**Background**
Hotels, showrooms and exhibition halls want a host that greets visitors, shakes hands, points the way and walks a few steps with them. We need a full-size walking humanoid robot, dressed in a jacket and trousers. Guests should meet something like a human face, yet never take the robot for a person. We expect to build 40 a year. It is a premium product: looks and reliability matter more than cost.

**Goals**
- Stand 1.7 m tall, and no more than 550 mm across the dressed shoulders.
- Walk on level floors, and pause for a few seconds in the middle of a step.
- Turn its face 80 degrees to either side without moving its feet.
- Reach at least 600 mm from shoulder to fingertip, and hold 2 kg in each hand at arm's length.
- Point with one finger, grip a guest's hand and hold a leaflet.
- Work for 2 hours on a charge, greeting and gesturing with a quarter of the time spent walking. Charge overnight (10 hours) without being undressed.

**Constraints**
- Mass up to 80 kg.
- Indoors and dry, 15 to 30 °C.
- No more than 60 V DC anywhere.
- An emergency stop to ISO 13850 within reach of a bystander, and a second one from a distance. One fault must not defeat the stop.
- It must hang, dressed, from our wheeled hoist. The hoist has two slings, whose hooks take rings up to 12 mm thick with an opening of at least 20 mm.
- The clothes must come off for service.
- We are a robotics firm with assembly, machining, sheet-metal, printing and electronics workshops. Our regular suppliers cover castings, forgings, mouldings, gears, motors, bearings, circuit boards, textiles, heat treatment and finishes.

---

**One leg, in the middle of a step**

The pause in mid-step sizes the legs. I design for 69 kg. With one leg on the floor, about 54 kg hangs beside that hip. Its centre lies 145 mm from the hip's roll axis, because the lifted leg pulls it outward: 54 × 9.81 × 0.145 = 77 N m, held and not just touched. With 2 kg in each hand it is 81 N m.

The knee is next. In the stance the shin leans 18 degrees, so the knee stands 330 × sin 18° = 102 mm ahead of the ankle. If the load stands over the ankle, one knee holds 64 × 9.81 × 0.102 = 64 N m.

One motor serves all the big joints: 85 mm across, 2.4 N m rated and 6.7 N m peak. Through a 25:1 planetary set at 94 % it gives 56 N m rated and 157 N m peak at 64 rpm. That suits waist, hip pitch and knee, though a knee on one leg runs above its rating for those seconds. Hip roll would fail at 56 N m, so it gets 36:1 in the same housing and 81 N m. A 100:1 strain wave set would turn a knee at only 16 rpm, or 96 degrees a second. A swinging shin needs about 60 degrees in 0.3 s, twice that.

The hip's order is roll, yaw, pitch. With pitch first, two modules of 120 mm would lie end to end across the pelvis and push the roll axes out from 110 to about 180 mm. The 77 N m would grow to about 120. With roll first, those modules lie behind the pelvis plate.

**An ankle that fits a trouser leg**

The trouser leg is 95 mm wide at the ankle. A module on the pitch axis would be 99 mm long before any bracket. So two smaller modules, 84 mm across, lie one above the other in the calf and work the foot through 42 mm cranks and rods. Moving together, the rods pitch it; moving oppositely, they roll it. Both share each load: 45 N m rated in pitch, 34 in roll. Against 677 N of weight, 34 N m moves the load 50 mm sideways, which is about the edge of a foot 104 mm wide. The price is a shared range: as the toes point far down, the controller must lessen the roll.

The knee can't use a rod in the same way. Over 140 degrees a crank would keep only cos 70° = 34 % of its lever at the ends. Its module sits on the knee axis, in a cradle at the end of the thigh.

**Arms that hold something out**

Two kilograms in the palm, 595 mm from the shoulder, take 11.7 N m. An arm of 6 kg centred near 0.3 m adds 17.7, so the shoulder needs about 29 N m. A 60 mm motor with a 100:1 strain wave set gives 0.5 × 100 × 0.7 = 35 N m. With a 36:1 planetary set it would give 17. The elbow is the next size down, at 14 N m; the load takes 6.6 of them and leaves 7.4 for the forearm and hand, or 3 kg at 250 mm.

The upper-arm twist needs less torque, but the whole arm hangs on its bearing. When the shoulder pushes a blocked hand at its 82 N m limit, the bearing sees 82 × 517/595 = 71 N m of tilt. It therefore gets the shoulder's bearing.

Two screw actuators tilt each wrist on levers of 19 and 15 mm. At 100 N each the weaker axis gives 3 N m. At 40 degrees the lever shrinks to 11.5 mm and 2.3 N m, where the load alone takes 1.9.

Pointing asks for separate fingers. Tendons from the forearm would change length as the wrist moves, and the wrist actuators already fill that space. So five screw actuators of 13 mm lie in the hand itself, and a crossed link curls each outer joint. A servo swings the thumb. With three neck axes and the waist, that makes 42 driven axes.

**Making 920 joints a year**

Twenty-three joints in each robot use four module sizes, or 920 modules a year. Their housings are round and need true bearing seats, so they are turned from 7075 and 6061, then drilled and anodised. Castings would need the same boring plus patterns. In each module a rod through the hollow shaft brings the output's angle to the driver board under the rear cap. The cap and board come off without opening the gears.

The limb links are milled from 7075. Their inside corners have radii of 6 mm or more for the cutter. Each seat has a pilot, and those on a drive's output also have a dowel. The torso is a box of 6061 plates, screwed and dowelled, so that it can be built round the battery. Covers, palms, fingers and helmet are printed in PA12: at 40 to 320 of a kind a year, moulds wouldn't pay, and printing allows the posts and deep screw holes.

The shin covers are cast in aluminium instead, from printed patterns, and their screw holes are drilled. They lie right over the ankle drives and meet the floor first when the robot kneels. The front of each is 178 mm long and about 100 wide. With the whole robot on one shin, 677 × 100 / (8 × 178) = 48 N mm bend each millimetre of that length. In a 2 mm wall that makes 71 MPa, and PA12 breaks at about 48. At 3 mm it makes 32 MPa, and the casting yields at about 165.

The face is a still silicone skin, 3 mm thick, buttoned to the skull. A tinted polycarbonate visor hides the camera, and the painted helmet tells guests that this is a machine.

**Power, stopping and hanging**

The draw averages about 7 A, so 80 % of 19 Ah lasts 2.2 hours. Thirteen cells in series charge to 54.6 V. When the joints brake, a chopper puts 2 ohms across the rail at 56.5 V: 56.5²/2 = 1.6 kW.

The button on the back and a bought radio stop act on two channels. One drops the contactor, the other opens the electronic switch behind it. I leave out joint brakes to save mass and length. Without power the robot sinks, so the hoist must be at hand when it is switched off. A blown fuse or a pack cut-out would drop it too, even beside a guest. That stays open: leg brakes or a reserve supply have to be worked out.

Each limb has one cable chain for power and data, from joint to joint. A tie at every module takes the pull, and a loop hangs over each joint. The first leg cable is 262 mm long and needs 226 with the waist turned fully. The right hand's spare lead shows as a loop below the cuff, where a guest can catch it; it must be laid between the wrist actuators, as on the left.

The lifting eyes stand on posts inside the collar. The jacket zips down the back, because stop, charging panel and fan ducts come through it there. Press studs hold the trousers to the pelvis.

Assembly starts with the modules. The pelvis takes the waist and hip roll drives, and each hip bracket goes on before the drive that hides its screws. Legs, arms and hands are built on the bench. Harnesses, body covers and clothes come last, and come off first for service.

**Against the brief**

The chest button and the kneeling stop asked for under Stops aren't in the model below, and both hold up its release.

- Height: met, 1,700 mm in its stance on bent knees. Shoulders: met, about 500 mm at the joints against 550. The price is that the upper arm touches the torso below 4 degrees of roll, or about 8 when raised in front. Wider shoulders would ease it, but the 25 mm or so that is free on each side can't clear the controller's whole range, now from −10 degrees, so that must be cut too.
- Mass: 69 kg is an estimate, to be weighed; the limit is 80.
- Walking on level floors: to be tested.
- Pause in mid-step: hip roll holds it at its rating, with nothing spare when both hands are loaded. A robot over the estimate would go past the rating then. The heating of hip roll and knee has to be worked out and tested.
- Turning the face: met, 45 + 50 = 95 degrees against 80.
- Reach: met, 690 mm against 600.
- 2 kg: met with the wrist straight, at 29 of the shoulder's 35 N m; at the ends of the wrist's travel 0.4 N m is left for the hand's own weight, to be worked out and tested.
- Pointing, gripping, holding a leaflet: every finger has its own drive; grip and feel to be tested.
- Running time: 2.2 hours by calculation, to be tested. Charging: met, about 4 of the 10 hours at 5 A through the back.
- Voltage: 54.6 V at full charge, and the chopper cuts in at 56.5 V; whether a hard stop stays under 60 V is to be tested.
- Stops: reach is missed in front. The button is on the back, 1.25 m up, so a guest in front must reach round for it. A second button has to go on the chest, wired into both channels; what carries it, and how the jacket hangs and turns round another opening, have to be worked out. The radio stop acts from a distance. There are two channels, so that one fault leaves the other; the fault test is still to be done. A safe stop beside a guest is missed: the robot sinks where it stands, damped only by the motors' shorted windings. On a stop the robot must instead let go of the guest's hand and kneel under power, and a safety timer in each channel must then cut the drives whether it has knelt or not, which ISO 13850 allows. The delay, and a kneeling pose that holds without power, have to be worked out and tested, and so has how hard the shins may land.
- Hoist: met for hooks and load. The rings are 10 mm thick (up to 12 allowed) with a 25 mm opening (20 needed), and each bolt is rated at 230 kg for a straight pull, or 170 at 45 degrees. It carries half of 69 kg, which is 49 at that angle. The slings must hang wide enough to clear the helmet, 180 mm across; their spacing has to be asked of the buyer.
- Clothes: they open by zips and studs; how well the narrow trouser legs pass over the shoes is to be tested.
- Heat under the suit at 30 °C: to be tested. The drives cut their current from 85 °C, and at 110 °C the robot is to kneel, in the pose still to be worked out.
- Face: whether guests ever take it for a person is to be tested.
- Reliability: not shown; the life of gears, bushes and flexing cables has to be worked out and tested.
- Cost: not costed.

design.py (build123d, millimetres) builds the pieces and their assembly, and ends with product, the parts list, where each made piece names the folder of its shop programs. Part 1 of 6:

FILE: design.py
"""Clothed full-size humanoid with 42 driven axes, standing on bent knees. It faces -y; its left side is +x."""
import math
from bisect import bisect
from collections import defaultdict
from contextlib import contextmanager
from functools import cache
from itertools import accumulate
from typing import NamedTuple

from build123d import *


# ---------------------------------------------------------------- skeleton
HIP_X, HIP_Y = 110, -10  # hip yaw axis
LEG_OFFSET = 26  # knee and ankle lie this far outboard of it
ROLL_TO_YAW, YAW_TO_PITCH = 45, 78  # down from the hip roll axis to the yaw module's face, and on to the pitch axis
THIGH, SHANK, ANKLE_Z = 330, 330, 65
HIP_BEND, KNEE_BEND = 12, 30  # the stance
ANKLE_BEND = KNEE_BEND - HIP_BEND
HIP_Z = ANKLE_Z + SHANK * math.cos(math.radians(ANKLE_BEND)) + THIGH * math.cos(math.radians(HIP_BEND)) + YAW_TO_PITCH + ROLL_TO_YAW
WAIST_Z = 882  # face of the waist module
SHOULDER_X, SHOULDER_Z = 190, 1275
UPPER_ARM, FOREARM = 260, 240
NECK_Z, NECK_TO_ROLL = 1440, 55  # neck pitch axis, and up to the roll axis
ARM_POSE = {1: (24, 11), -1: (20, 21)}  # by side: shoulder roll outward, wrist pitch inward
HAND_POSE = {1: (1, 18, 32), -1: (8, 20, 32)}  # by side: finger bend, thumb swing, thumb bend
RANGE = {"waist": (-45, 45), "hip roll": (-10, 30), "hip yaw": (-40, 40), "hip pitch": (-30, 100), "knee": (0, 140), "ankle pitch": (-50, 45), "ankle roll": (-25, 25),
         "shoulder pitch": (-60, 170), "shoulder roll": (-10, 120), "arm twist": (-90, 90), "elbow": (0, 135), "forearm twist": (-90, 90), "wrist pitch": (-40, 40),
         "wrist yaw": (-40, 40), "neck yaw": (-50, 50), "neck pitch": (-30, 30), "neck roll": (-20, 20), "finger": (0, 90), "thumb": (0, 60), "thumb swing": (0, 80)}  # from upright standing
# Ankle pitch counts positive with the shin forward. The controller keeps limbs apart: the thumb bends fully only beside or over curled fingers.
# The upper arm meets the torso below 4 degrees of shoulder roll when it hangs, and below about 8 when it is raised in front, so the joint's range inward of that can't be used.

# ---------------------------------------------------------------- fits and screws
PLAY = 0.03  # a pilot is this much smaller than its bore
BREAK = 0.5  # lead-in on pilots and seats
EDGE_BREAK = 0.3  # on milled edges that a hand meets
CORNER = 6  # inside corners of milled links
PITCH = {2: 0.4, 2.5: 0.45, 3: 0.5, 4: 0.7, 5: 0.8, 6: 1, 8: 1.25, 10: 1.5}
CLEARANCE = {2: 2.4, 2.5: 2.9, 3: 3.4, 4: 4.5, 5: 5.5, 6: 6.6, 8: 9}
HEAD = {2: (3.8, 1.5), 2.5: (4.5, 2), 3: (5.5, 2.5), 4: (7, 3), 5: (8.5, 4), 6: (10, 5), 8: (13, 6)}  # ISO 4762: head diameter, key
LENGTHS = (4, 5, 6, 8, 10, 12, 14, 16, 20, 25, 30, 35, 40, 45, 50)
DOWEL_PRESS, DOWEL_SLIP, DOWEL_LENGTH = -0.02, 0.03, 10  # reamed under and over size
DOWEL_FREE = 0.3  # room round a dowel, or along its slot, where a pilot already centres the piece


# ---------------------------------------------------------------- joint modules
class Bearing(NamedTuple):
    bore: float
    od: float
    width: float
    pitch: float  # circle of the rollers or balls
    grams: tuple = ()


class Bush(NamedTuple):
    bore: float
    od: float
    length: float  # with the flange, which is 1 thick
    flange: float


class Motor(NamedTuple):
    od: float
    stack: float
    length: float  # over the end windings
    gap_d: float
    bore: float
    rim: float
    wire: float
    torque: float
    peak: float
    rpm: int
    amps: float
    grams: tuple


class Gearing(NamedTuple):
    ratio: int
    od: float
    width: float
    pitch_d: float  # of the ring's teeth
    shaft: float
    pcd: float  # screws between its output and the hub
    m: float
    count: int
    grams: tuple
    cup: float = 0  # strain wave sets only: depth, boss and bore of the flexspline
    boss: float = 0
    bore: float = 0
    limit: float = 1000  # the driver keeps the output under this
    name: str = ""  # of a second set for the same housings


RETAINER, BEARING_FRONT = 6, 4.5  # depths below the mounting face
SHIM, PINCH = 0.5, 0.03  # the shim under the output bearing is peeled to suit the bearing's width, so that the retainer meets the ring this much before the housing
SHIM_AS_SOLD = 0.8  # a ring up to 0.12 under its width, in a pocket within 0.1, takes 0.4 to 0.72 of it
PILOT_HIGH, SEAL_WIDTH, SPIGOT_HIGH, RING_SEAT = 3, 4, 3, 3
SPACER, SPACER_SPIGOT, CUP_BOSS = 4, 1.8, 3.6
BULKHEAD, SHIELD, SHIELD_PILOT, BOARD_STAND, BOARD_THICK, CAP, CAP_LID = 6.5, 2.5, 3, 3.5, 1.6, 15.5, 2
TIE_SINK, HUB_SINK, CAP_SINK, CAP_M = 4.2, 14, 3, 2.5
ROTOR_BEARING = Bearing(10, 19, 5, 13.15)  # 6800
ROTOR_SEAT, ROTOR_JOURNAL = ROTOR_BEARING.od - 0.01, ROTOR_BEARING.bore + 0.01  # M6, m5
FLOATING_SEAT, END_FLOAT = ROTOR_BEARING.od + 0.01, 0.1  # H7: the rear rotor bearing takes up the stack's tolerances
AIR_GAP, ROTOR_OVERHANG, SHAFT_BORE, SHAFT_FLAT, INPUT_LENGTH = 0.6, 2, 4.5, 0.7, 9
ROD_D, ROD_SEAT, ROD_GUIDE, MAGNET_THICK, MAGNET_ROOM = 3, 8, 3, 2.5, (7, 3.5)  # the encoder rod bottoms in the hub, and runs in a guide bush just in front of its magnet
CODE_WHEEL, CODE_TRACK = (19, 0.8), 7.95  # the rotor is read optically, so that the output's magnet is alone: the wheel's diameter and its face beyond the shaft's end; radius of its lines
LEAD_PITCH, PHASE_SOCKET = 6, 4  # the stator's pins; height of their socket
SENSOR_PIN, SENSOR_PITCH, SENSOR_ANGLE, SENSOR_DRILL, SENSOR_WAY = 0.7, 2.5, 55, 0.9, 6.2  # two more pins, from the thermistor in its winding; their holes in board and end shield
STATOR_PIN, STATOR_KEY = (3, 8), 1  # clocks the stator; it reaches this far into the groove
CUP_PIN = (3, 16)  # two of them key the flexspline to the hub
SOCKET, SOCKET_HALF, SOCKET_MOUTH = (10, 22, 7.5), 5, 5  # twin power and bus socket: depth, width, height; each mouth from its middle
PLUG_GRIP, PLUG_HIGH = 20, 8.2  # a plug's body stands 8.5 or more beyond a module's rim, where finger and thumb take it
PLUG_WAIST, PLUG_GROOVE, PLUG_BOOT = 6, 0.7, (16, 6.5, 1.5)  # a tie lies in a groove round it: place and depth; the outlet of an angled plug: place, diameter, height
CABLE_TIE, TIE_HOLE, TIE_ROOM = (2.5, 1), 3.5, PLUG_HIGH + 0.1 - PLUG_GROOVE  # width, thickness: it locks both plugs to the cap or board, which takes the cables' pull
TIE_HOLES = [(0, s * (2 * SOCKET_HALF - 0.1 - PLUG_GROOVE + CABLE_TIE[1] / 2)) for s in (-1, 1)]
SOCKET_PINS, SOCKET_DRILL = [(-8, y) for y in (-7.5, -2.5, 2.5, 7.5)], 2  # through the board: plus, minus, plus, minus
SOCKET_PADS = [(-4, y) for y in (-7, -3, 3, 7)]  # on the board's face: CAN high, CAN low, CAN high, CAN low


class Module(NamedTuple):
    """One size of joint module. Its mounting face is z = 0, its output points to +z, its socket to +x."""
    name: str
    od: float
    plate: float  # thickness of the link that it is mounted on
    pcd: float
    mount_m: float
    tie_m: float
    tie_length: int
    hub: float
    seal: float
    spigot: float
    out_pcd: float
    out_m: float
    dowel: float
    ring_pin: tuple  # two stand in the gear housing: the first keys the gearing's ring in a radial slot, the second has room and bears only in an overload
    bearing: Bearing
    gear: Gearing
    motor: Motor

    pilot = property(lambda m: m.seal + 4)
    face = property(lambda m: m.plate + 1)  # the output face
    bearing_back = property(lambda m: -BEARING_FRONT - m.bearing.width)
    hub_back = property(lambda m: m.bearing_back + SPACER_SPIGOT + 0.2)
    ring_front = property(lambda m: m.bearing_back - SPACER - m.gear.cup)
    ring_back = property(lambda m: m.ring_front - m.gear.width)
    winding = property(lambda m: (m.motor.length - m.motor.stack) / 2)
    stack_front = property(lambda m: m.ring_back - BULKHEAD - 1 - m.winding)
    stack_back = property(lambda m: m.stack_front - m.motor.stack)
    end = property(lambda m: m.stack_back - m.winding - 1 - SHIELD_PILOT)  # rear face of the motor housing
    rear_bearing = property(lambda m: m.end + 0.7)
    magnets = property(lambda m: m.end - 1 - MAGNET_THICK)
    board = property(lambda m: m.end - SHIELD - BOARD_STAND)
    back = property(lambda m: m.end - SHIELD - CAP)
    board_d = property(lambda m: m.motor.od - 2)
    board_screw = property(lambda m: m.motor.od / 2 - 4)
    socket = property(lambda m: math.sqrt(m.board_d ** 2 - SOCKET[1] ** 2) / 2 - 0.5)
    tie = property(lambda m: Pos(m.socket + PLUG_WAIST, 0, m.back + CAP_LID))
    cap_pcd = property(lambda m: (m.od + m.motor.od) / 2)
    rod_length = property(lambda m: m.hub_back + ROD_SEAT - m.magnets)
    ring_pins = property(lambda m: [polar(m.pcd / 2, a) for a in (105, -105)])
    pin_reach = property(lambda m: (m.ring_pin[1] - m.gear.width) / 2)
    cup_pins = property(lambda m: [polar(m.gear.pcd / 2, s * 540 / m.gear.count) for s in (1, -1)])
    stator_pin = property(lambda m: seat((m.motor.od / 2 - STATOR_KEY, 0, m.stack_front - m.motor.stack / 2), X))
    lead_circle = property(lambda m: m.motor.gap_d / 2 + 3)
    leads = property(lambda m: [(-math.sqrt(m.lead_circle ** 2 - y * y), y) for y in (-LEAD_PITCH, 0, LEAD_PITCH)])
    sensor = property(lambda m: Rot(0, 0, -SENSOR_ANGLE) * Pos(m.lead_circle, 0))
    board_sensor = property(lambda m: Rot(0, 0, SENSOR_ANGLE) * Pos(m.lead_circle, 0))  # the board lies face down
    shield_screws = property(lambda m: ring_of(m.cap_pcd, 2, 90))


HIP = Module("Hip", 102, 10, 90, 5, 4, 50, 60, 68, 26, 48, 5, 5, (4, 32), Bearing(50, 80, 13, 64.3, (157, 113)),
             Gearing(25, 98, 24, 82, 9, 38, 6, 5, (390, 380, 14)), Motor(85, 23, 34, 63, 51, 2.2, 2, 2.4, 6.7, 1600, 10.5, (464, 191)))
ANKLE = Module("Ankle", 84, 10, 74, 4, 3, 40, 50, 58, 20, 40, 5, 5, (3, 28), Bearing(40, 65, 10, 52, (93, 67)),
               Gearing(36, 80, 20, 68, 8, 30, 5, 5, (205, 220, 8)), Motor(70, 10, 20, 51, 40, 2, 1.8, 0.75, 2.1, 3500, 7.2, (193, 72)))
SHOULDER = Module("Shoulder", 74, 7, 62, 4, 3, 50, 40, 47, 18, 30, 4, 3, (3, 16), Bearing(30, 55, 10, 42.1, (71, 49)),
                  Gearing(100, 70, 7.5, 50.8, 9, 24, 4, 8, (130, 56, 84), 21.3, 32, 16, 82), Motor(60, 10, 19, 43, 33, 1.8, 1.6, 0.5, 1.4, 4000, 5.5, (140, 54)))
ELBOW = Module("Elbow", 64, 7, 54, 3, 3, 45, 30, 37, 12, 22, 3, 3, (3, 16), Bearing(25, 41, 8, 32.7, (29, 21)),
               Gearing(80, 60, 6.5, 43.18, 8, 19, 4, 6, (75, 30, 45), 21.4, 27.2, 11, 43), Motor(50, 8, 16, 35, 26, 1.6, 1.4, 0.25, 0.7, 5000, 3.4, (85, 33)))
MODULES = (HIP, ANKLE, SHOULDER, ELBOW)
HIP_ROLL = HIP._replace(gear=HIP.gear._replace(ratio=36, limit=157, name="Hip roll"))  # rated 81 N m: standing on one leg takes 77
# The whole arm hangs on the twist's bearing, so it has the shoulder's size: the shoulder's peak against a blocked hand tilts it by 71 N m, and it bears 175. The driver's limit spares the elbow's bearing.
ARM_TWIST = SHOULDER._replace(gear=SHOULDER.gear._replace(ratio=50, limit=39, name="Arm twist"))

# ---------------------------------------------------------------- pelvis and legs
LEG_PLATE = 10
YAW_BACK = ANKLE.od / 2 + CORNER  # yaw axis to the upright of the hip yoke
PELVIS_FRONT = YAW_BACK + LEG_PLATE + 1  # yaw axis to the pelvis plate
PITCH_FACE = 28  # yaw axis to the face of the hip pitch module
THIGH_WEB = PITCH_FACE + HIP.face
KNEE_FACE, KNEE_CRADLE, THIGH_SKIN = 64, 56, 6  # yaw axis to the face of the knee module; radius of the thigh round it; web and flanges of the thigh
THIGH_POCKETS = ([(-32, -42), (27, -42), (22, -112), (-37, -112)], [(-37, -118), (21, -118), (17, -190), (-41, -190)], [(-42, -196), (16, -196), (12, -268), (-46, -268)])  # y, z
SHANK_HALF, SHANK_TOP, KNEE_CHEEK, KNEE_HUB = 48, -64, 12, 36  # the shank is a channel, open to the front, with a cheek on the knee's output
SHANK_FACE, ANKLE_MOTORS = 8, (110, 200)  # face of the ankle modules behind the shank's axis; their distances below the knee
ANKLE_CRANK, CRANK_TIP, ANKLE_RODS = 42, 12, (223, 134)
HEEL_BALL = (30, 40, -3)  # aside of, behind and a little below the ankle
HEEL_NECK, HEEL_BOSS = 10, 9  # radii of the heel lug round the roll axis and round the rod ends' screws
ROD_END_M, ROD_END_BALL, ROD_END_WIDE, ROD_END_STUD, ROD_END_FREE, ROD_TUBE = 8, 19, 24, 42, 28, 25.4 * 7 / 16
ANKLE_PIN, CROSS_D, CROSS_WIDE, CROSS_LONG, LUG = 10, 25, 20, 24, 12
ANKLE_BUSH = Bush(ANKLE_PIN, 12, 9, 18)
JOURNAL = ANKLE_PIN - 0.04  # the bushes close to their nominal bore in their seats, so the pitch pin and the roll trunnions are under size
ANKLE_PIN_LENGTH, ANKLE_PIN_SEAT, ANKLE_PIN_HEAD = 41, 7, (14, 2)  # the pin keeps its full size under its head, where it is pressed into the shank; the head's diameter and height
CIRCLIP_GROOVE, CIRCLIP_EDGE = (9.6, 1.1), 1.5  # DIN 471 10 x 1: diameter and width; what is left of the pin beyond it
CIRCLIP, CIRCLIP_LUG, CIRCLIP_GAP = (1, 1.8), (3, 3.3, 1.5), 2.4  # the ring's thickness and width; width, height and plier hole of its lugs
SOLE, FOOT_PLATE = 10, 10
FOOT_TOP = SOLE + FOOT_PLATE - ANKLE_Z
LUG_SCREWS = {"toe": [(-6, -19), (6, -19)], "heel": [(0, 20), (-10, 40), (10, 40)]}
LUG_PINS, LUG_PIN = {"toe": [(-14.5, -19), (14.5, -19)], "heel": [(0, 29), (0, 45)]}, (4, 16)  # they hold both roll bushes in line
WAIST_BRACKET = (112, 50)  # width, height
WAIST_SCREWS, WAIST_PINS = [(x, z) for x in (-40, 40) for z in (2, -32)], [(-22, -8), (22, -8)]  # in its back, from the module's face
GUARD_WALL, GUARD_LID, GUARD_EARS = 2.5, 4, [(-55, -27), (-55, 27)]  # cup over a hip roll module
GUARD_VENT, GUARD_VENTS, GUARD_BOSS = (27, 16), (3, 12), 40  # length and width; rows, and places in each; the boss on its lid for a press stud
CALF_GUARD, CALF_POSTS = (58, 35, 67, -250), [(36, -128), (0, -246)]  # half width, y over the upper hub, y over cranks and rods, lower end; x, z
CLIP_BAND, CLIP_WIDE, CLIP_SCREW = 1.2, 10, 8  # nylon P-clip; its screw lies this far beside the cable

# ---------------------------------------------------------------- shoes
FOOT_OUTLINE = [(0, -106, 52), (0, 38, 40)]  # toe and heel circles
SHOE_SCREWS = [(-8, -144), (8, -144), (-38, -86), (38, -86)]

# ---------------------------------------------------------------- torso
TORSO_HALF, TORSO_DEPTH, TORSO_PLATE, BACK_PLATE, TORSO_TOP = 131, 66, 10, 6, 1324  # between the side plates; half the depth
TORSO_BASE = WAIST_Z + HIP.face
EDGE_SCREWS, BACK_SCREWS = (-45, -15, 15, 45), (950, 1020, 1044, 1100, 1215)  # y in the base and top plates; z in the back plate
EDGE_PINS, BACK_PINS, FRAME_PIN = (-30, 30), (985, 1180), (3, 12)  # dowels that square the frame
BASE_PLATE, BATTERY, BATTERY_SEAT, BATTERY_MAT, STRAP, STRAP_WIDE, STRAP_FOOT = 15, (200, 100, 160), 5, 1, 1.52, 60, 22
BATTERY_PAD, PAD_SQUEEZED, PACK_LEADS = (180, 50, 3), 2, (106, 120)  # foam under the strap; the leads leave between these heights
BAR_SCREWS, BAR_HIGH, BUFFER, BUFFER_X = BACK_SCREWS[1:3], 36, (20, 10.5), 85  # the pack stands between rubber buffers on a bar in front and on the back plate
COMPUTERS = {"AI computer": (62, 65, 900), "Motion computer": (-62, 42, 600)}  # x, depth, grams
COMPUTER_Z, COMPUTER_SIDE, COMPUTER_PCD = 1142, 110, 90
POWER_BOARD, POWER_Z, POWER_STAND, OUTLET_ROW = (190, 122), 1025, 6, 50
POWER_SCREWS = [(x, y) for x in (-88, 0, 88) for y in (-43, 43)]
SIGNAL_PLUGS = {"stop loop": (84, -4), "radio stop": (82, 22), "bus link": (-81, 14)}  # x, z on the board, whose JST sockets they go into
OUTLETS = {"left leg": (60, -1), "waist": (29, -1), "right leg": (-60, -1), "left arm": (60, 1), "head": (20, 1), "right arm": (-60, 1)}  # x, edge
INLET, INLET_AT, INLET_PINS = (22, 18, 11), (20, -OUTLET_ROW), [(-5.45, 13, 4), (5.45, 13, 4)]  # XT90: size, mouth on the board; x, y and drill of plus and minus
CONTACTOR, CONTACTOR_AT = (32, 27, 30), (20, -12)
CONTACTOR_PINS = [(x, y, 3) for y in (-10, 10) for x in (-4, 4)] + [(x, y, 1.2) for y in (-3, 3) for x in (-12, 12)]  # in, out, coil, auxiliary contact
RESISTOR, RESISTOR_X, RESISTOR_OHMS = (120, 30, 15), 113, 2  # takes what the joints give back when the pack can't: 1.6 kW at 56.5 V
BRAKE_PLUG, BRAKE_PINS = (-86, -20), [(0, -2.5, 1.8), (0, 2.5, 1.8)]  # its upright XT30 on the board; x, y and drill of the pins
CONVERTER, CONVERTER_Z, IMU_AT, UNIT_EAR = (90, 58, 24), 1150, (0, 935), 3
RECEIVER, RECEIVER_AT = (66, 40, 20), (90, 1150)  # of the radio stop
PACK_PANEL, PACK_PANEL_AT, PACK_STAND = (64, 3), (-90, 1150), 65  # the pack's button and charging socket come through the jacket
FAN, FAN_THICK, FAN_AT, FAN_DUCT = 60, 15, (80, 1250), (58, 62)  # a duct takes each fan's air through the jacket: diameter, end behind the back plate
STOP_Z, STOP_STAND, STOP_D, STOP_PANEL, STOP_SCREWS = 1255, 64, 60, 4, [(-37, 0), (37, 0)]  # the stop's yellow stand comes through the jacket
EYE_AT, EYE_POST, EYE_THREAD, EYE_FLANGE, EYE_SPIGOT, EYE_PCD = (70, 30), 46, 21, (48, 8), 16, 37

# ---------------------------------------------------------------- arms
ARM_PLATE, ARM_WEB, ARM_ROOT = 8, 10, 27  # the last is half the width of the web under the twist module's plate
ROLL_FACE, TWIST_HUB, ELBOW_FACE, FOREARM_FACE = 40, 60, 38, 127  # faces of the modules, from the shoulder or elbow
WRIST_GAP, WRIST_CHEEK, PITCH_PIN, YAW_PIN, WRIST_CROSS = 23, 4.5, 6, 6, (10, 12)
YAW_PIN_LENGTH, YAW_LUG_FOOT = 18, (20, 8)  # the yaw pin and its lugs carry the forearm's twist into the hand; width and height of a lug's foot
PULL_PIN, PULL_THREAD, DRIFT_HOLE = 16, (4, 6), 2.8  # the pitch pins are drawn by their threads: length; thread and its depth. A drift reaches the yaw pin through the ball lug
WRIST_BALL, WRIST_BALL_D, BALL_WIDE, BALL_STAND = (19, 15), 10, 12, 10  # place of the actuators; their ball eyes, on cross screws; the upper ones under the fork's plate
WRIST_CASE, WRIST_ROD, WRIST_SPEED = (16, 64), (6, 50), 35  # diameter and length from the ball; mm a second
WRIST_BOARD, WRIST_BOARD_SCREWS, FORK_SIDE = (42, 54), [(-15, 50), (15, 50)], -15  # width and height; from the middle of its lower edge; the face that it hangs on
SERVO_PLUGS = {"wrist pitch": (-11, 33), "wrist yaw": (11, 33), "hand": (0, 19)}  # its Micro-Fit sockets, on the inner face
HAND_TOP, HAND_BASE, HAND_CABLE, HAND_BUSH = -22, 6, 12.5, 6.5
PALM_SCREWS = [(-12, 9), (-12, -9), (8, 15), (8, -15)]

# ---------------------------------------------------------------- hands
FINGERS = ("index", "middle finger", "ring finger", "little finger")
KNUCKLE_Z, FINGER_Y, PALM_END = -108, (-30, -10, 10, 30), 12
PHALANX, TIPS, THUMB_PHALANX = 42, (37, 40, 37, 30), 34  # index to little finger
THUMB_SPLAY = 40  # the straight thumb stands this far off the hand's axis
FINGER_WIDE, FINGER_TONGUE, FINGER_SLOT, FINGER_GAP = 17, 10.4, 3.4, 0.25
FINGER_PIN, PIN_TIGHT, PIN_FREE, PIN_SIZING = 2.5, 2.4, 2.6, 0.05  # the holes as printed; a drill in a jig then takes this much out of them
LINK_EYE, PUSH_PIN, LINK_THICK = (4.6, 4.4), (7, 7), 3.04  # from the joint's pin
PUSHER_X, PUSHER_D, PUSHER_LENGTH, PUSHER_NEWTONS = 8.5, 13, 40, (150, 250)  # rated and peak
KEEL, KEEL_PINS = (-3.4, 3), [(-1, 18), (-1, 46)]  # the actuator's fixing rib: edge and thickness; its pins from the knuckle
BASE_FLOOR, BASE_WIDE, BASE_SCREW = -7.8, 13, 22  # each finger has a base of its own, screwed into a slot of the palm
PAD, PAD_FLOOR, PAD_UP = (15, 8, 3), -6, 11  # rubber pad of a fingertip: size, seat, middle above the tip
BACK_BOSSES, BOSS_D, BOSS_FOOT, BOSS_SCREW = [(-20, -88), (20, -88), (0, -66)], 7, 11, 25  # hold the hand's back
THUMB_AXIS, THUMB_REACH, THUMB_Z, THUMB_ARM, THUMB_SERVO, SERVO_EAR = (-14.5, -22), 31, -84, (-69, -60), (13, 30), (10.5, 1.5)
THUMB_HUB = (20, 8)  # a metal hub takes the servo's flat, and spreads its 0.6 N m to under 2 MPa in the printed arm: length, width

# ---------------------------------------------------------------- neck and head
NECK_Y, NECK_FACE, NECK_D = 10, 1375, 86
SERVO_D, SERVO_LENGTH, SERVO_HUB, SERVO_PLATE, SERVO_PCD, SERVO_OUT = 46, 44, 26, 5, 38, 18  # bought neck actuator
YOKE, NECK_PITCH_FACE, NECK_ROLL_FACE = 6, 23, 12
NECK_SHELL, GAITER_TOP, GAITER_LAP = (1377, 1438), 1540, 4
FACE_STUDS, STUD_Y = [(-38, 1530), (38, 1530), (0, 1480)], -70  # they button the skin to its backing
DECK, DECK_THICK, DECK_HALF, HELMET_SCREWS = 1570, 8, 70, (-12, 30)
CAMERA, CAMERA_AT, SPEAKER_Y, MICROPHONE_Y = (90, 25, 25), (-66, 1590), -22, 36
FACE_OPENING, VISOR, NOSE_NOTCH = 1645, (-30, 1562, 1672), (26, 1572)
EAR, EAR_RIBS = (-28, 48, 1532, 1640, 88), (1562, 1589.5, 1598.5, 1607.5, 1616.5, 1625.5)  # y from and to, z from and to, x
CREST = (34, 3)  # raised band over the crown: half width, height


# ---------------------------------------------------------------- skins
class Skin(NamedTuple):
    """A smooth body in two halves. Rows are (z, x0, x1, y0, y1, n): n is 2 for an ellipse, more for a fuller section, or a pair for the two halves."""
    rows: tuple
    pull: str  # the halves part across this axis ...
    part: float  # ... here
    flat: float = 0  # half the length of a straight stretch in the middle of each half
    folds: tuple = ()  # ridges in the cloth: x, z, slant, length, width, height
    step: float = 14  # between sections
    points: int = 25  # on each half section
    armhole: int = 0  # a sleeve's sections fan out from the level to the jacket's armhole on this side


COVER, POST_D, POST_FLOOR = 2, 10, 3
SHIN_WALL = 3  # the shin cover is cast, for the robot to kneel on
FACE = Skin(((1450, -13, 13, -66, 0, 2.2), (1454, -26, 26, -80, 0, 2.2), (1464, -41, 41, -87, 0, 2), (1478, -53, 53, -89, 0, 2), (1496, -62, 62, -90, 0, 2.1), (1516, -67, 67, -90, 0, 2.2),
             (1550, -69, 69, -89, 0, 2.5), (1586, -69, 69, -86, 0, 2.6)), "y", -36, 0,
            ((0, 1556, 90, 24, 9, 11), (0, 1542, 0, 10, 8, 13), (14, 1537, 0, 6, 6, 7), (-14, 1537, 0, 6, 6, 7), (8, 1532, 0, 4, 2.5, -3), (-8, 1532, 0, 4, 2.5, -3),  # nose
             (9, 1512, -10, 14, 4, 4.5), (-9, 1512, 10, 14, 4, 4.5), (0, 1500, 0, 19, 4.5, 6.5), (0, 1506.5, 0, 30, 2, -3.5), (0, 1522, 90, 7, 3, -1.2),  # lips
             (0, 1489, 0, 17, 4, -2), (0, 1470, 0, 18, 11, 4), (42, 1548, 20, 17, 13, 3), (-42, 1548, -20, 17, 13, 3), (33, 1507, 0, 5, 6, -1.5), (-33, 1507, 0, 5, 6, -1.5)), 2.4, 61)
FACE_SKIN = 3
HELMET = Skin(((1498, -77, 77, -92, 74, 2.7), (1525, -79, 79, -100, 92, 2.6), (1565, -81, 81, -104, 106, 2.5), (1605, -81, 81, -104, 110, 2.5), (1640, -74, 74, -95, 102, 2.4),
               (1665, -61, 61, -77, 86, 2.2), (1684, -42, 42, -50, 63, 2.1), (1694, -23, 23, -22, 39, 2), (1697, -10, 10, -4, 23, 2)), "y", 10, step=8)
HELMET_WALL, VISOR_THICK = 2.5, 2
PALM = Skin(((-96, -14, 18.5, -42, 42, (4.5, 5)), (-75, -16, 19, -42, 42, (4, 5)), (-55, -18, 19, -41, 41, (3.6, 5)), (-40, -18, 18, -38, 35, (3.5, 4.5)), (-28, -18, 16, -33, 26, 3.5)), "x", 1, step=6)
WRIST_BAND, BACK_WALL, BACK_EDGE = -42, 1.5, ((46, -110), (46, -88), (27, -68), (20, -42, 8))  # half the outline of the hand's back: y, z
SHOE = Skin(((-77, -8, 8, 0, 10, 2.2), (-72, -24, 24, 0, 34, 2.4), (-58, -36, 36, 0, 44, 2.8), (-38, -40, 40, 0, 46, 3), (10, -44, 44, 0, 47, 3), (45, -47, 47, 0, 46, 2.8), (76, -49, 49, 0, 37, 2.8),
             (106, -52, 52, 0, 30, 2.8), (130, -46, 46, 0, 25, 2.8), (147, -32, 32, 0, 19, 2.6), (157, -10, 10, 0, 9, 2.2)), "y", 0, step=8)  # z runs toward the toe, y is up
SHOE_OPENING = (50, -36, 66)  # half width, y from and to
# Covers under the clothes, with the place and spots of their posts
COVERS = {
    "Chest cover": (Skin(((1112, -146, 146, -114, 0, 3.5), (1200, -146, 146, -114, 0, 3.5), (1270, -146, 146, -100, 0, 3.5), (1305, -146, 146, -84, 0, 3.5)), "y", -TORSO_DEPTH), -1, -TORSO_DEPTH,
                    [(x, z) for x in (-134.5, 134.5) for z in (1135, 1265)]),
    "Belly cover": (Skin(((912, -146, 146, -100, 0, 3.5), (1000, -146, 146, -110, 0, 3.5), (1111, -146, 146, -114, 0, 3.5)), "y", -TORSO_DEPTH), -1, -TORSO_DEPTH,
                    [(x, z) for x in (-134.5, 134.5) for z in (930, 1080)]),
    "Upper back cover": (Skin(((1112, -146, 146, 0, 116, 3.5), (1200, -146, 146, 0, 116, 3.5), (1270, -146, 146, 0, 108, 3.5), (1305, -146, 146, 0, 94, 3.5)), "y", TORSO_DEPTH), 1, TORSO_DEPTH,
                         [(x, z) for x in (-134.5, 134.5) for z in (1135, 1265)]),
    "Lower back cover": (Skin(((912, -146, 146, 0, 112, 3.5), (1000, -146, 146, 0, 116, 3.5), (1111, -146, 146, 0, 116, 3.5)), "y", TORSO_DEPTH), 1, TORSO_DEPTH,
                         [(x, z) for x in (-134.5, 134.5) for z in (930, 1080)]),
    "Pelvis cover": (Skin(((800, -120, 120, -92, 0, 3), (830, -146, 146, -100, 0, 3), (890, -146, 146, -98, 0, 3)), "y", -60), -1, HIP_Y - WAIST_BRACKET[0] / 2,
                     [(x, z) for x in (-38, 38) for z in (850, 884)]),
    "thigh cover": (Skin(((-200, -34, 0, -52, 18, 4), (-170, -46, 0, -51, 19, 4), (-130, -50, 0, -50, 20, 4), (-85, -50, 0, -50, 20, 4)), "x", 30), -1, THIGH_WEB, [(4, -100), (-32, -150), (2, -180)]),
    "Shin cover": (Skin(((-312, -36, 36, -41, 0, 2.8), (-282, -38, 38, -48, 0, 3), (-268, -41, 41, -62, 0, 3.8), (-244, -45, 45, -86, 0, 6), (-200, -49, 49, -88, 0, 8), (-155, -53, 53, -88, 0, 8), (-110, -53, 53, -88, 0, 8), (-66, -51, 51, -86, 0, 6)),
                        "y", -30), -1, -SHANK_FACE - ANKLE.plate, [(-36, -73), (36, -73), (-20, -250), (20, -250)]),
    "upper arm cover": (Skin(((-205, -62, 42, 0, 48, 3), (-175, -61, 42, 0, 52, 2.8), (-145, -60, 42, 0, 52, 2.8), (-112, -59, 42, 0, 50, 2.8)), "y", 4), 1, 20, [(-48, -132), (-51, -195)]),
    "Neck shell": (Skin(((NECK_SHELL[0], -NECK_D / 2, NECK_D / 2, -NECK_D / 2, 0, 2), (NECK_SHELL[1], -NECK_D / 2, NECK_D / 2, -NECK_D / 2, 0, 2)), "y", -0.1), -1, -26,
                   [(0, NECK_FACE + 9)]),
}
FOREARM_COVER = (66, -143, -208)  # bore, z from and to
COVER_NOTCH, WRIST_TIE_Z, WRIST_TIE_HALF = (24, 18), 72, 2.8  # the arm's cable leaves its plug by a notch and is tied to the cover: width and height; above the wrist; half the tie's width

CLOTH = 1
SEAT_Z, KNEE_Z, HEM_Z, BODY_Z, ELBOW_Z = 700, 380, 852, 925, 1062  # seams
CREASE, ARMHOLE = 122, 180
HEM_BAND, WRIST_CUFF, FLY = 16, 30, (34, 96, 22)  # doubled edges; width, length and corner of the trousers' fly
WAISTBAND, FLY_ZIP = 40, (24, 92)  # an inner ply round the trousers' top; the zip behind the fly: width, length
STUD, STUD_TAB, STUD_X, STUD_BOSS = (15, 4), 20, 55, 8  # four press studs hold the waistband to the pelvis: diameter and height when shut; their tape; place of the front ones, and their bosses
POCKET = (86, 160, 816, 30, 8)  # the bound mouth of a front pocket: x from and to, its lowest z, radius, width
ZIP_X, ZIP_TAPE, ZIP_CHAIN = -40.5, 18, 6  # the jacket opens down its whole back, between the stop's stand and a fan's duct
SHIN_END, SHIN_LAP = -282, 6  # below this the shin cover goes on as a soft cuff, which the shoe pushes up
SEAT = Skin(((SEAT_Z, -204, 204, -122, 150, 2.6), (740, -203, 203, -118, 175, (2.6, 3.2)), (790, -194, 197, -113.5, 184, (2.6, 4.5)), (825, -178, 190, -110.4, 184, (2.6, 6.5)),
             (HEM_Z - 0.5, -168, 180, -108, 184, (2.6, 6.5))), "y", 0, CREASE, ((-125, 790, 35, 45, 8, 3), (125, 790, -35, 45, 8, 3)), 9, 49)
KNEES = {1: (KNEE_Z, 46, 204, -162, 18, (3.4, 4)), -1: (KNEE_Z, 59, 204, -162, 18, (5.5, 4))}
THIGHS = {side: Skin((KNEES[side], *rows), "x", CREASE, folds=folds) for side, rows, folds in (
    (1, ((420, 46, 203, -156, 19, (3.4, 3.8)), (480, 32, 201, -146, 30, 3), (545, 16, 202, -138, 60, (3.2, 2.9)), (600, 4, 205, -132, 94, (3.6, 2.8)),
         (660, 1, 206, -126, 128, (5, 2.6)), (SEAT_Z, 1, 204, -122, 150, (7, 2.6))), ((70, 625, 40, 70, 11, 6), (150, 520, 75, 90, 12, 5), (110, 435, -15, 60, 10, 5))),
    (-1, ((430, 57, 203, -155, 20, (4.5, 3.6)), (480, 38, 200, -146, 30, (3.2, 3)), (545, 18, 201, -138, 60, (3.2, 2.9)), (600, 6, 203, -132, 94, (3.6, 2.8)),
          (660, 1, 205, -126, 128, (5, 2.6)), (SEAT_Z, 1, 204, -122, 150, (7, 2.6))), ((75, 635, 35, 70, 11, 6), (155, 540, 82, 90, 12, 5), (120, 420, 12, 60, 10, 5))))}
CALVES = {side: Skin((*rows, KNEES[side]), "x", CREASE, folds=folds) for side, rows, folds in (
    (1, ((88, 91, 186, -62, 88, 3.6), (125, 85, 188, -106, 88, 4.6), (170, 79, 198, -128, 86, 5.5), (230, 72, 205, -146, 70, 5.5), (285, 63, 210, -161, 52, 4.2), (330, 50, 205, -165, 32, 3.6),
         (360, 42, 204, -164, 23, (3.4, 3.8))), ((155, 200, 80, 80, 11, 5), (120, 300, -25, 50, 10, 5), (136, 112, 10, 60, 9, 4))),
    (-1, ((92, 91, 182, -64, 88, 3.6), (125, 85, 187, -106, 88, 4.6), (170, 79, 197, -128, 86, 5.5), (230, 73, 203, -146, 70, 5.5), (285, 64, 207, -161, 52, (5.5, 4.2)),
          (335, 59, 210, -165, 30, (5.5, 3.6))), ((145, 190, 95, 80, 11, 5), (160, 270, 35, 50, 10, 5), (136, 116, -10, 60, 9, 4))))}
HEM = Skin(((HEM_Z, -172, 207, -118, 192, (2.4, 6.5)), (865, -171, 219, -126, 194, (2.4, 6.5)), (880, -165, 216, -130, 190, (2.4, 5)), (903, -162, 186, -127, 170, (2.4, 3.4)),
            (BODY_Z, -170, 168, -123, 146, (2.4, 2.8))), "y", 0, 66, ((110, 885, 14, 80, 7, 5), (-90, 890, -10, 70, 7, 4)), 6, 41)
JACKET = Skin(((BODY_Z, -170, 168, -123, 146, (2.4, 2.8)), (980, -175, 171, -124, 136, 2.5), (1030, -174, 172, -126, 132, 2.5), (1070, -176, 176, -127, 131, 2.5), (1110, -190, 190, -128, 130, 2.5),
               (1200, -200, 200, -127, 130, 2.5), (1270, -203, 203, -116, 124, 2.5), (1312, -201, 201, -102, 110, 2.6), (1337, -184, 184, -89, 100, 2.8), (1349, -152, 150, -82, 95, 2.6),
               (1360, -126, 116, -78, 93, 2.6), (1374, -113, 102, -82, 97, 2.6), (1394, -106, 99, -78, 100, 2.6), (1410, -100, 97, -64, 94, 2.8), (1420, -94, 94, -54, 86, 3)), "y", 0, 66,
              ((-125, 1130, 98, 120, 12, 7), (-85, 1010, 115, 90, 12, 6), (135, 1150, 80, 110, 12, 7), (110, 975, 40, 70, 12, 6), (-60, 1270, -25, 70, 13, 4), (60, 1290, 20, 70, 13, 3),
               (-62, 1392, 100, 24, 11, 8), (10, 1384, 14, 50, 10, 6), (-30, 1345, 65, 40, 11, 6), (45, 1397, -8, 40, 8, 3)), 9, 49)
SLEEVES = {side: Skin(rows, "y", 0, folds=folds, step=11, points=31, armhole=side) for side, rows, folds in (
    (1, ((ELBOW_Z, 203, 355, -62, 68, 3), (1090, 200, 346, -63, 68, 3), (1123, 197, 339, -64, 66, 3), (1163, 194, 303, -65, 66, 3), (1217, 191, 275, -68, 68, 3), (1256, 188, 255, -72, 73, 3),
         (1300, 185, 241, -76, 78, 3), (1326, 182, 218, -79, 81, 3), (1339, ARMHOLE, ARMHOLE, -82, 84, 3)), ((300, 1135, 25, 50, 10, 6), (275, 1092, 15, 40, 9, 5), (225, 1200, 100, 70, 10, 4))),
    (-1, ((ELBOW_Z, 191, 337, -62, 68, 3.4), (1090, 189, 324, -63, 68, 3.4), (1140, 187, 297, -64, 66, 3.2), (1180, 186, 279, -66, 66, 3), (1228, 185, 261, -69, 69, 3), (1262, 184, 250, -72, 73, 3),
          (1302, 183, 239, -76, 78, 3), (1327, 182, 218, -79, 81, 3), (1339, ARMHOLE, ARMHOLE, -82, 84, 3)), ((265, 1140, 60, 45, 10, 6), (262, 1092, 15, 40, 9, 5), (220, 1210, 95, 70, 10, 4))))}
CUFFS = {side: Skin(rows, "y", 0, folds=folds, step=8) for side, rows, folds in (
    (1, ((836, 336, 428, -41, 41, 2.2), (856, 326, 420, -43, 43, 2.3), (882, 310, 412, -48, 48, 2.6), (905, 292, 408, -50, 50, 2.8), (945, 270, 382, -52, 55, 3), (990, 244, 366, -55, 63, (3, 3.6)),
         (1018, 230, 367, -57, 66, (3, 3.3)), (1040, 216, 365, -60, 68, 3), (ELBOW_Z, 203, 355, -62, 68, 3)), ((350, 905, 30, 50, 8, 6), (310, 965, 35, 55, 8, 6), (300, 1012, 15, 55, 8, 5))),
    (-1, ((846, 299, 387, -41, 41, 2.2), (868, 291, 381, -44, 44, 2.3), (890, 276, 374, -48, 48, 2.7), (912, 265, 369, -50, 50, 2.8), (965, 240, 349, -53, 59, 3), (992, 224, 346, -55, 63, (3, 3.6)),
          (1020, 213, 349, -57, 66, (3, 3.3)), (1040, 202, 345, -60, 68, 3.2), (ELBOW_Z, 191, 337, -62, 68, 3.4)), ((320, 900, 10, 50, 8, 6), (295, 955, 40, 55, 8, 6), (280, 1005, 25, 55, 8, 5))))}


# ================================================================ outlines and holes
def polar(r, angle):
    return r * math.cos(math.radians(angle)), r * math.sin(math.radians(angle))


def ring_of(pcd, count=6, start=0):
    return [polar(pcd / 2, start + 360 * k / count) for k in range(count)]


def wrap(plane, *circles):
    """A face pulled tight round circles (u, v, r), taken anticlockwise; r = 0 is a sharp corner, r < 0 an inside one."""
    pairs = list(zip(circles, circles[1:] + circles[:1]))
    normals = [math.atan2(b[1] - a[1], b[0] - a[0]) - math.acos((a[2] - b[2]) / math.dist(a[:2], b[:2])) for a, b in pairs]
    on = lambda c, t: plane.from_local_coords((c[0] + c[2] * math.cos(t), c[1] + c[2] * math.sin(t)))
    edges = []
    for k, (a, b) in enumerate(pairs):
        way = math.copysign(1, a[2])
        sweep = way * (way * (normals[k] - normals[k - 1]) % math.tau)
        if a[2] and 1e-6 < abs(sweep) < math.tau - 1e-6:
            edges.append(Edge.make_three_point_arc(on(a, normals[k - 1]), on(a, normals[k] - sweep / 2), on(a, normals[k])))
        if (on(a, normals[k]) - on(b, normals[k])).length > 1e-6:
            edges.append(Edge.make_line(on(a, normals[k]), on(b, normals[k])))
    return Face(Wire(edges))


def outline(plane, *corners):
    """A face through corners (u, v) or (u, v, radius)."""
    points = [Vector(c[:2]) for c in corners]
    if sum(a.cross(b).Z for a, b in zip(points, points[1:] + points[:1])) < 0:
        return outline(plane, *corners[::-1])
    circles = []
    for k, c in enumerate(corners):
        back, on, r = (points[k - 1] - points[k]).normalized(), (points[(k + 1) % len(points)] - points[k]).normalized(), c[2] if len(c) > 2 else 0
        centre = points[k] + (back + on) * (r / back.cross(on).length) if r else points[k]
        circles.append((centre.X, centre.Y, math.copysign(r, on.cross(back).Z) if r else 0))
    return wrap(plane, *circles)


def pad(plane, u0, u1, v0, v1, r=0):
    return outline(plane, (u0, v0, r), (u1, v0, r), (u1, v1, r), (u0, v1, r))


def both_sides(*corners):
    """Corners of the right half of an outline, followed by their mirror images."""
    return *corners, *((-c[0], *c[1:]) for c in corners[::-1])


def at_x(x):
    """Sketch plane across x, with y and z as its axes."""
    return Plane.YZ.offset(x)


def at_y(y):
    """Sketch plane across y, with x and z as its axes."""
    return Plane.XZ.offset(-y)


def at_z(z):
    return Plane.XY.offset(z)


X, Y, Z = Vector(1, 0, 0), Vector(0, 1, 0), Vector(0, 0, 1)
UPRIGHT = (Align.CENTER, Align.CENTER, Align.MIN)


def seat(origin, normal, x_dir=None):
    """A place whose z points along normal."""
    return Plane(origin, x_dir or (Y if abs(Vector(normal).X) > 0.9 else X), normal).location


def chamfered(profile):
    """Corners (r, z) of a turned profile given as (diameter, z) or (diameter, z, chamfer)."""
    points, out = [Vector(p[0] / 2, p[1]) for p in profile], []
    for k, p in enumerate(profile):
        ends = [points[k] + (points[j % len(points)] - points[k]).normalized() * p[2] for j in (k - 1, k + 1)] if len(p) > 2 else [points[k]]
        out += [(round(e.X, 4), round(e.Y, 4)) for e in ends]
    return out


def half_section(*profile):
    return Face(Wire.make_polygon([(r, 0, z) for r, z in chamfered(profile)]))


def drilled(*steps):
    """The room of a hole that goes down from z = 0, in steps (diameter, depth)."""
    tops = [0, *(depth for _, depth in steps)]
    return Solid.revolve(half_section((0, 0), *((d, -z) for (d, depth), top in zip(steps, tops) for z in (top, depth)), (0, -tops[-1])), 360, Axis.Z)


def bored(d, depth, top=0, bottom=0):
    """The room of a fitted bore that goes down from z = 0, with lead-ins at its ends."""
    ends = [(d + 2 * top, 0), (d, -top)] if top else [(d, 0)], [(d, bottom - depth), (d + 2 * bottom, -depth)] if bottom else [(d, -depth)]
    return Solid.revolve(half_section((0, 0), *ends[0], *ends[1], (0, -depth)), 360, Axis.Z)


def thread_depth(m):
    return round(2 * m + 0.3 + 1.5 * PITCH[m], 1)


@cache
def tapped(m, depth=None):
    """The room of a blind tapped hole, with the drill's run-on and point."""
    depth, core = depth or thread_depth(m), 6.8 if m == 8 else m - PITCH[m]
    floor = depth + 2 * PITCH[m]
    return Solid.revolve(half_section((0, 0), (m, 0), (m, -depth), (core, -depth), (core, -floor), (0, -floor - core / 2 / math.tan(math.radians(70)))), 360, Axis.Z)


def sink_of(m):
    return m + 0.2


@cache
def screw_hole(m, depth, sink=0):
    """The room of a clearance hole, counterbored by sink."""
    return drilled(*([(HEAD[m][0] + 0.5, sink)] if sink else []), (CLEARANCE[m], depth))


def screw_length(m, grip):
    """The longest stock screw that goes no more than two diameters into its thread."""
    return max(n for n in LENGTHS if n - grip <= 2 * m + 0.3)


def holes(tool, place, spots=((0, 0),)):
    """Cuts the room of a hole from the part in hand, at spots on a place."""
    with Locations(*(place * Pos(u, v) for u, v in spots)):
        add(tool, mode=Mode.SUBTRACT)


def keyed_holes(d, depth, top, spots):
    """For two dowels in a piece that a pilot centres: a radial slot, whose flanks clock it, and a hole with room."""
    (x, y), free = spots
    ends = [(s * DOWEL_FREE / 2, 0, (d + DOWEL_SLIP) / 2) for s in (1, -1)]
    extrude(wrap(Plane((x, y, top), (x, y, 0), Z), *ends), depth, -Z, mode=Mode.SUBTRACT)
    holes(drilled((d + DOWEL_FREE, depth)), Pos(0, 0, top), [free])


def mount_holes(m, place):
    """Pilot bore and counterbored holes for a module whose mounting face lies at place."""
    holes(bored(m.pilot, m.plate, bottom=BREAK), place * Pos(0, 0, m.plate))
    holes(screw_hole(m.mount_m, m.plate, sink_of(m.mount_m)), place * Pos(0, 0, m.plate), ring_of(m.pcd, start=30))


def hub_holes(m, place, thick, sunk=False):
    """Pilot bore, screw holes and dowel hole in a plate on the output of a module at place."""
    top = place * Pos(0, 0, m.face + thick)
    holes(bored(m.spigot, thick, bottom=BREAK), top)
    holes(screw_hole(m.out_m, thick, sink_of(m.out_m) * sunk), top, ring_of(m.out_pcd, start=30))
    holes(drilled((m.dowel + DOWEL_SLIP, thick)), top, [(m.out_pcd / 2, 0)])


# ================================================================ standard parts
def make_screw(m, length):
    """ISO 4762"""
    head, key = HEAD[m]
    with BuildPart() as screw:
        revolve(half_section((0, -length), (m, -length), (m, 0), (head, 0), (head, m), (0, m)), Axis.Z)
        with BuildSketch(at_z(m)):
            RegularPolygon(key / 2, 6, major_radius=False)
        extrude(amount=-0.55 * m, mode=Mode.SUBTRACT)
    return screw.part


def make_ring(bore, od, length):
    """Pins, washers, magnets and needle bearings, standing on z = 0."""
    with BuildPart() as ring:
        revolve(half_section((bore, 0), (od, 0), (od, length), (bore, length)), Axis.Z)
    return ring.part


def make_nut(m, flats, high):
    with BuildPart() as nut:
        with BuildSketch():
            RegularPolygon(flats / 2, 6, major_radius=False)
            Circle(m / 2, mode=Mode.SUBTRACT)
        extrude(amount=high)
    return nut.part


def make_circlip():
    """DIN 471, as it lies in its groove; the gap is at -y."""
    r, (thick, band), (wide, high, hole) = CIRCLIP_GROOVE[0] / 2, CIRCLIP, CIRCLIP_LUG
    aside, hanging = (CIRCLIP_GAP + wide) / 2, (Align.CENTER, Align.MAX)
    down = math.sqrt((r + high - hole) ** 2 - aside ** 2)
    with BuildPart() as circlip:
        with BuildSketch():
            with Locations((0, 0.2 * band)):
                Circle(r + 0.8 * band)
            Rectangle(CIRCLIP_GAP + 2 * wide, 2 * r, align=hanging)
            Circle(r + high, mode=Mode.INTERSECT)
            Circle(r, mode=Mode.SUBTRACT)
            Rectangle(CIRCLIP_GAP, 2 * r, align=hanging, mode=Mode.SUBTRACT)
            with Locations((-aside, -down), (aside, -down)):
                Circle(hole / 2, mode=Mode.SUBTRACT)
        extrude(amount=thick)
    return circlip.part


def make_outer_ring(b):
    p, h, c = b.pitch + 0.5, b.width / 4, b.width / 2
    with BuildPart() as ring:  # the V is the track
        revolve(half_section((p, 0), (b.od, 0, 0.3), (b.od, b.width, 0.3), (p, b.width), (p, c + h), (p + 2 * h, c), (p, c - h)), Axis.Z)
    return ring.part


def make_inner_ring(b):
    p, h, c = b.pitch - 0.5, b.width / 4, b.width / 2
    with BuildPart() as ring:  # the rolling elements are drawn as one ridge
        revolve(half_section((b.bore, 0, 0.3), (p, 0), (p, c - h), (b.pitch + 0.4, c - h), (b.pitch + 0.4 + 2 * h, c), (b.pitch + 0.4, c + h), (p, c + h), (p, b.width), (b.bore, b.width, 0.3)), Axis.Z)
    return ring.part


def make_bush(b):
    """Flanged composite bush, 0.04 oversize as sold; the flange stands on z = 0."""
    bore, od = b.bore + 0.04, b.od + 0.04
    with BuildPart() as bush:
        revolve(half_section((bore, 1), (b.flange, 1), (b.flange, 0), (od, 0), (od, 1 - b.length), (bore, 1 - b.length)), Axis.Z)
    return bush.part


def make_rod_end_body():
    """The ball's centre is the origin, its bore runs along y, the stud points down."""
    with BuildPart() as body:
        Cylinder(13, 7, rotation=(90, 0, 0))
        revolve(half_section((0, -10), (6, -10), (6, -12), (ROD_END_M, -15), (ROD_END_M, -ROD_END_STUD), (0, -ROD_END_STUD)), Axis.Z)
        Sphere(ROD_END_BALL / 2 + 0.03, mode=Mode.SUBTRACT)
    return body.part


def make_rod_end_ball():
    """With the conical spacers of a high-misalignment rod end; its bore runs along z."""
    half = ROD_END_WIDE / 2
    with BuildPart() as ball:
        Sphere(ROD_END_BALL / 2)
        revolve(half_section((0, -half), (15, -half), (10.4, -8.5), (10.4, 8.5), (15, half), (0, half)), Axis.Z)
        Cylinder(ROD_END_M / 2 + 0.02, ROD_END_WIDE, mode=Mode.SUBTRACT)
    return ball.part

# ================================================================ lofted skins
def even(rows, step):
    """Rows at even steps, on curves that pass through the given ones and never overshoot them."""
    flat = [(*r[:5], *(r[5] if isinstance(r[5], tuple) else (r[5], r[5]))) for r in rows]
    steps = [math.hypot(b[0] - a[0], max(abs(v - u) for u, v in zip(a[1:5], b[1:5]))) for a, b in zip(flat, flat[1:])]
    rates = [[(v - u) / h for u, v in zip(a, b)] for a, b, h in zip(flat, flat[1:], steps)]
    slopes = [rates[0], *([2 * p * q / (p + q) if p * q > 0 else 0 for p, q in zip(a, b)] for a, b in zip(rates, rates[1:])), rates[-1]]
    run, out, count = [0, *accumulate(steps)], [], max(round(sum(steps) / step), 6)
    for i in range(count + 1):
        k = min(bisect(run, s := i * run[-1] / count) - 1, len(steps) - 1)
        t, h = (s - run[k]) / steps[k], steps[k]
        out.append([(1 + 2 * t) * (1 - t) ** 2 * a + t * (1 - t) ** 2 * h * p + t * t * (3 - 2 * t) * b + t * t * (t - 1) * h * q for a, b, p, q in zip(flat[k], flat[k + 1], slopes[k], slopes[k + 1])])
    return out


def spread(fine, count):
    """Points at even steps along a line of many."""
    run = [0, *accumulate(math.dist(a, b) for a, b in zip(fine, fine[1:]))]
    spots = [(bisect(run, s := run[-1] * k / (count - 1)) - 1, s) for k in range(1, count - 1)]
    return [fine[0], *([a + (b - a) * (s - run[i]) / (run[i + 1] - run[i]) for a, b in zip(fine[i], fine[i + 1])] for i, s in spots), fine[-1]]


def ridge(x, z, x0, z0, slant, length, width, height):
    c, s = polar(1, slant)
    return height * math.exp(-(((x - x0) * c + (z - z0) * s) / length) ** 2 - (((z - z0) * c - (x - x0) * s) / width) ** 2)


def armhole(side, half, count):
    """Points on the jacket's armhole, from the armpit to the shoulder, as on the left side."""
    cut = make_panel(JACKET, half, 1, (-ARMHOLE, ARMHOLE)).faces().sort_by(Axis.X)[-(side > 0)]
    edge = max(cut.edges(), key=lambda e: e.length)
    points = [Vector(ARMHOLE, p.Y, p.Z) for p in (edge @ (k / (count - 1)) for k in range(count))]
    return points if points[0].Z < points[-1].Z else points[::-1]


@cache
def net(skin, side, inset=0):
    """Sections of one half, each a list of points, inset from the outer surface."""
    pull, across = (X, Y) if skin.pull == "x" else (Y, X)
    grid = []
    if inset:
        outer = net(skin, side)
        for i, row in enumerate(outer):
            grid.append([])
            chord = (row[-1] - row[0]).normalized()
            for j, p in enumerate(row):
                along = row[j + 1] - row[j - 1] if 0 < j < len(row) - 1 else pull * (side if j == 0 else -side)
                out = (pull * along.dot(chord) - chord * along.dot(pull)).normalized() * side
                up = outer[min(i + 1, len(outer) - 1)][j] - outer[max(i - 1, 0)][j]
                grid[-1].append(p - out * inset * min(math.hypot(1, up.dot(out) / up.dot(chord.cross(pull))), 5))
        return grid
    rows = even(skin.rows, skin.step)
    seam = armhole(skin.armhole, side, skin.points) if skin.armhole else None
    for k, (z, x0, x1, y0, y1, *n) in enumerate(rows):
        (u0, u1), deep = ((y0, y1), (x0, x1)[side > 0] - skin.part) if skin.pull == "x" else ((x0, x1), (y0, y1)[side > 0] - skin.part)
        start = across * u0 + Z * (rows[0][0] + (seam[0].Z - rows[0][0]) * k / (len(rows) - 1) if seam else z)
        chord, turns, power = across * u1 + Z * z - start, [math.pi * (1 - i / 199) for i in range(200)], 2 / n[side > 0]
        half = chord.length / 2
        fine = [(half + math.copysign(skin.flat + (half - skin.flat) * abs(math.cos(t)) ** power, math.cos(t)), round(abs(math.sin(t)), 9) ** power * deep) for t in turns]
        points = [start + chord.normalized() * u + pull * (skin.part + v) for u, v in spread(fine, skin.points)]
        lift = [sum(ridge(p.X, p.Z, *fold) for fold in skin.folds) for p in points]
        if skin.pull == "y":
            grid.append([p + pull * h * (p.Y - skin.part) / abs(deep) for p, h in zip(points, lift)])
        else:
            grid.append([p + (pull * (p.X - skin.part) / abs(deep) + across * 0.4 * (2 * p.Y - u0 - u1) / (u1 - u0)) * h for p, h in zip(points, lift)])
    if seam:
        grid = [[p + (a - b) * (k / (len(grid) - 1)) ** 4 for p, a, b in zip(row, seam, grid[-1])] for k, row in enumerate(grid)]
    return grid


def curve(points):
    return Edge.make_spline(points, parameters=list(range(len(points))))


def panel(skin, side, wall, inset=0):
    """One half as a shell, open at its parting and at both ends."""
    return Solid.make_loft([Wire([curve(a), Edge.make_line(a[-1], b[-1]), curve(b[::-1]), Edge.make_line(b[0], a[0])]) for a, b in zip(net(skin, side, inset), net(skin, side, inset + wall))])


def filled(skin, side, inset=0):
    """One half as a solid."""
    return Solid.make_loft([Wire([curve(a), Edge.make_line(a[-1], a[0])]) for a in net(skin, side, inset)])


def shrunk(skin, side, wall, low, high, folds=()):
    """The room inside one half; it runs 1 past the parting, and its ends lie low and high further in."""
    z0, z1 = skin.rows[0][0], skin.rows[-1][0]
    rows = tuple((z + low - (low + high) * (z - z0) / (z1 - z0), x0 + wall, x1 - wall, y0 + wall, y1 - wall, n) for z, x0, x1, y0, y1, n in skin.rows)
    return skin._replace(rows=rows, part=skin.part - side, folds=folds, step=max(skin.step, 6), points=25)


def block(x0, x1, y0, y1, z0, z1):
    return Solid.make_box(x1 - x0, y1 - y0, z1 - z0, Plane((x0, y0, z0)))


def post_seats(name):
    """Where a cover's posts stand on its link; z points outward."""
    skin, side, base, spots = COVERS[name]
    pull, across = (X, Y) if skin.pull == "x" else (Y, X)
    return [seat(pull * base + across * u + Z * z, pull * side) for u, z in spots]


def make_cover(name, wall=COVER):
    """A half shell with posts, whose screws sit at the foot of deep counterbores. A thicker wall grows outward."""
    skin, side, base, _ = COVERS[name]
    foot = max((skin.part - base) * side, 0) + POST_FLOOR
    with BuildPart() as cover:
        with Locations(*post_seats(name)):
            Cylinder(POST_D / 2, 200, align=UPRIGHT)
        add(filled(skin, side, COVER / 2), mode=Mode.INTERSECT)
        with Locations(*post_seats(name)):
            Cylinder(POST_D / 2, foot, align=UPRIGHT)
        add(panel(skin, side, wall, COVER - wall))
        for place in post_seats(name):
            holes(screw_hole(3, 200, 200 - POST_FLOOR), place * Pos(0, 0, 200))
    return cover.part
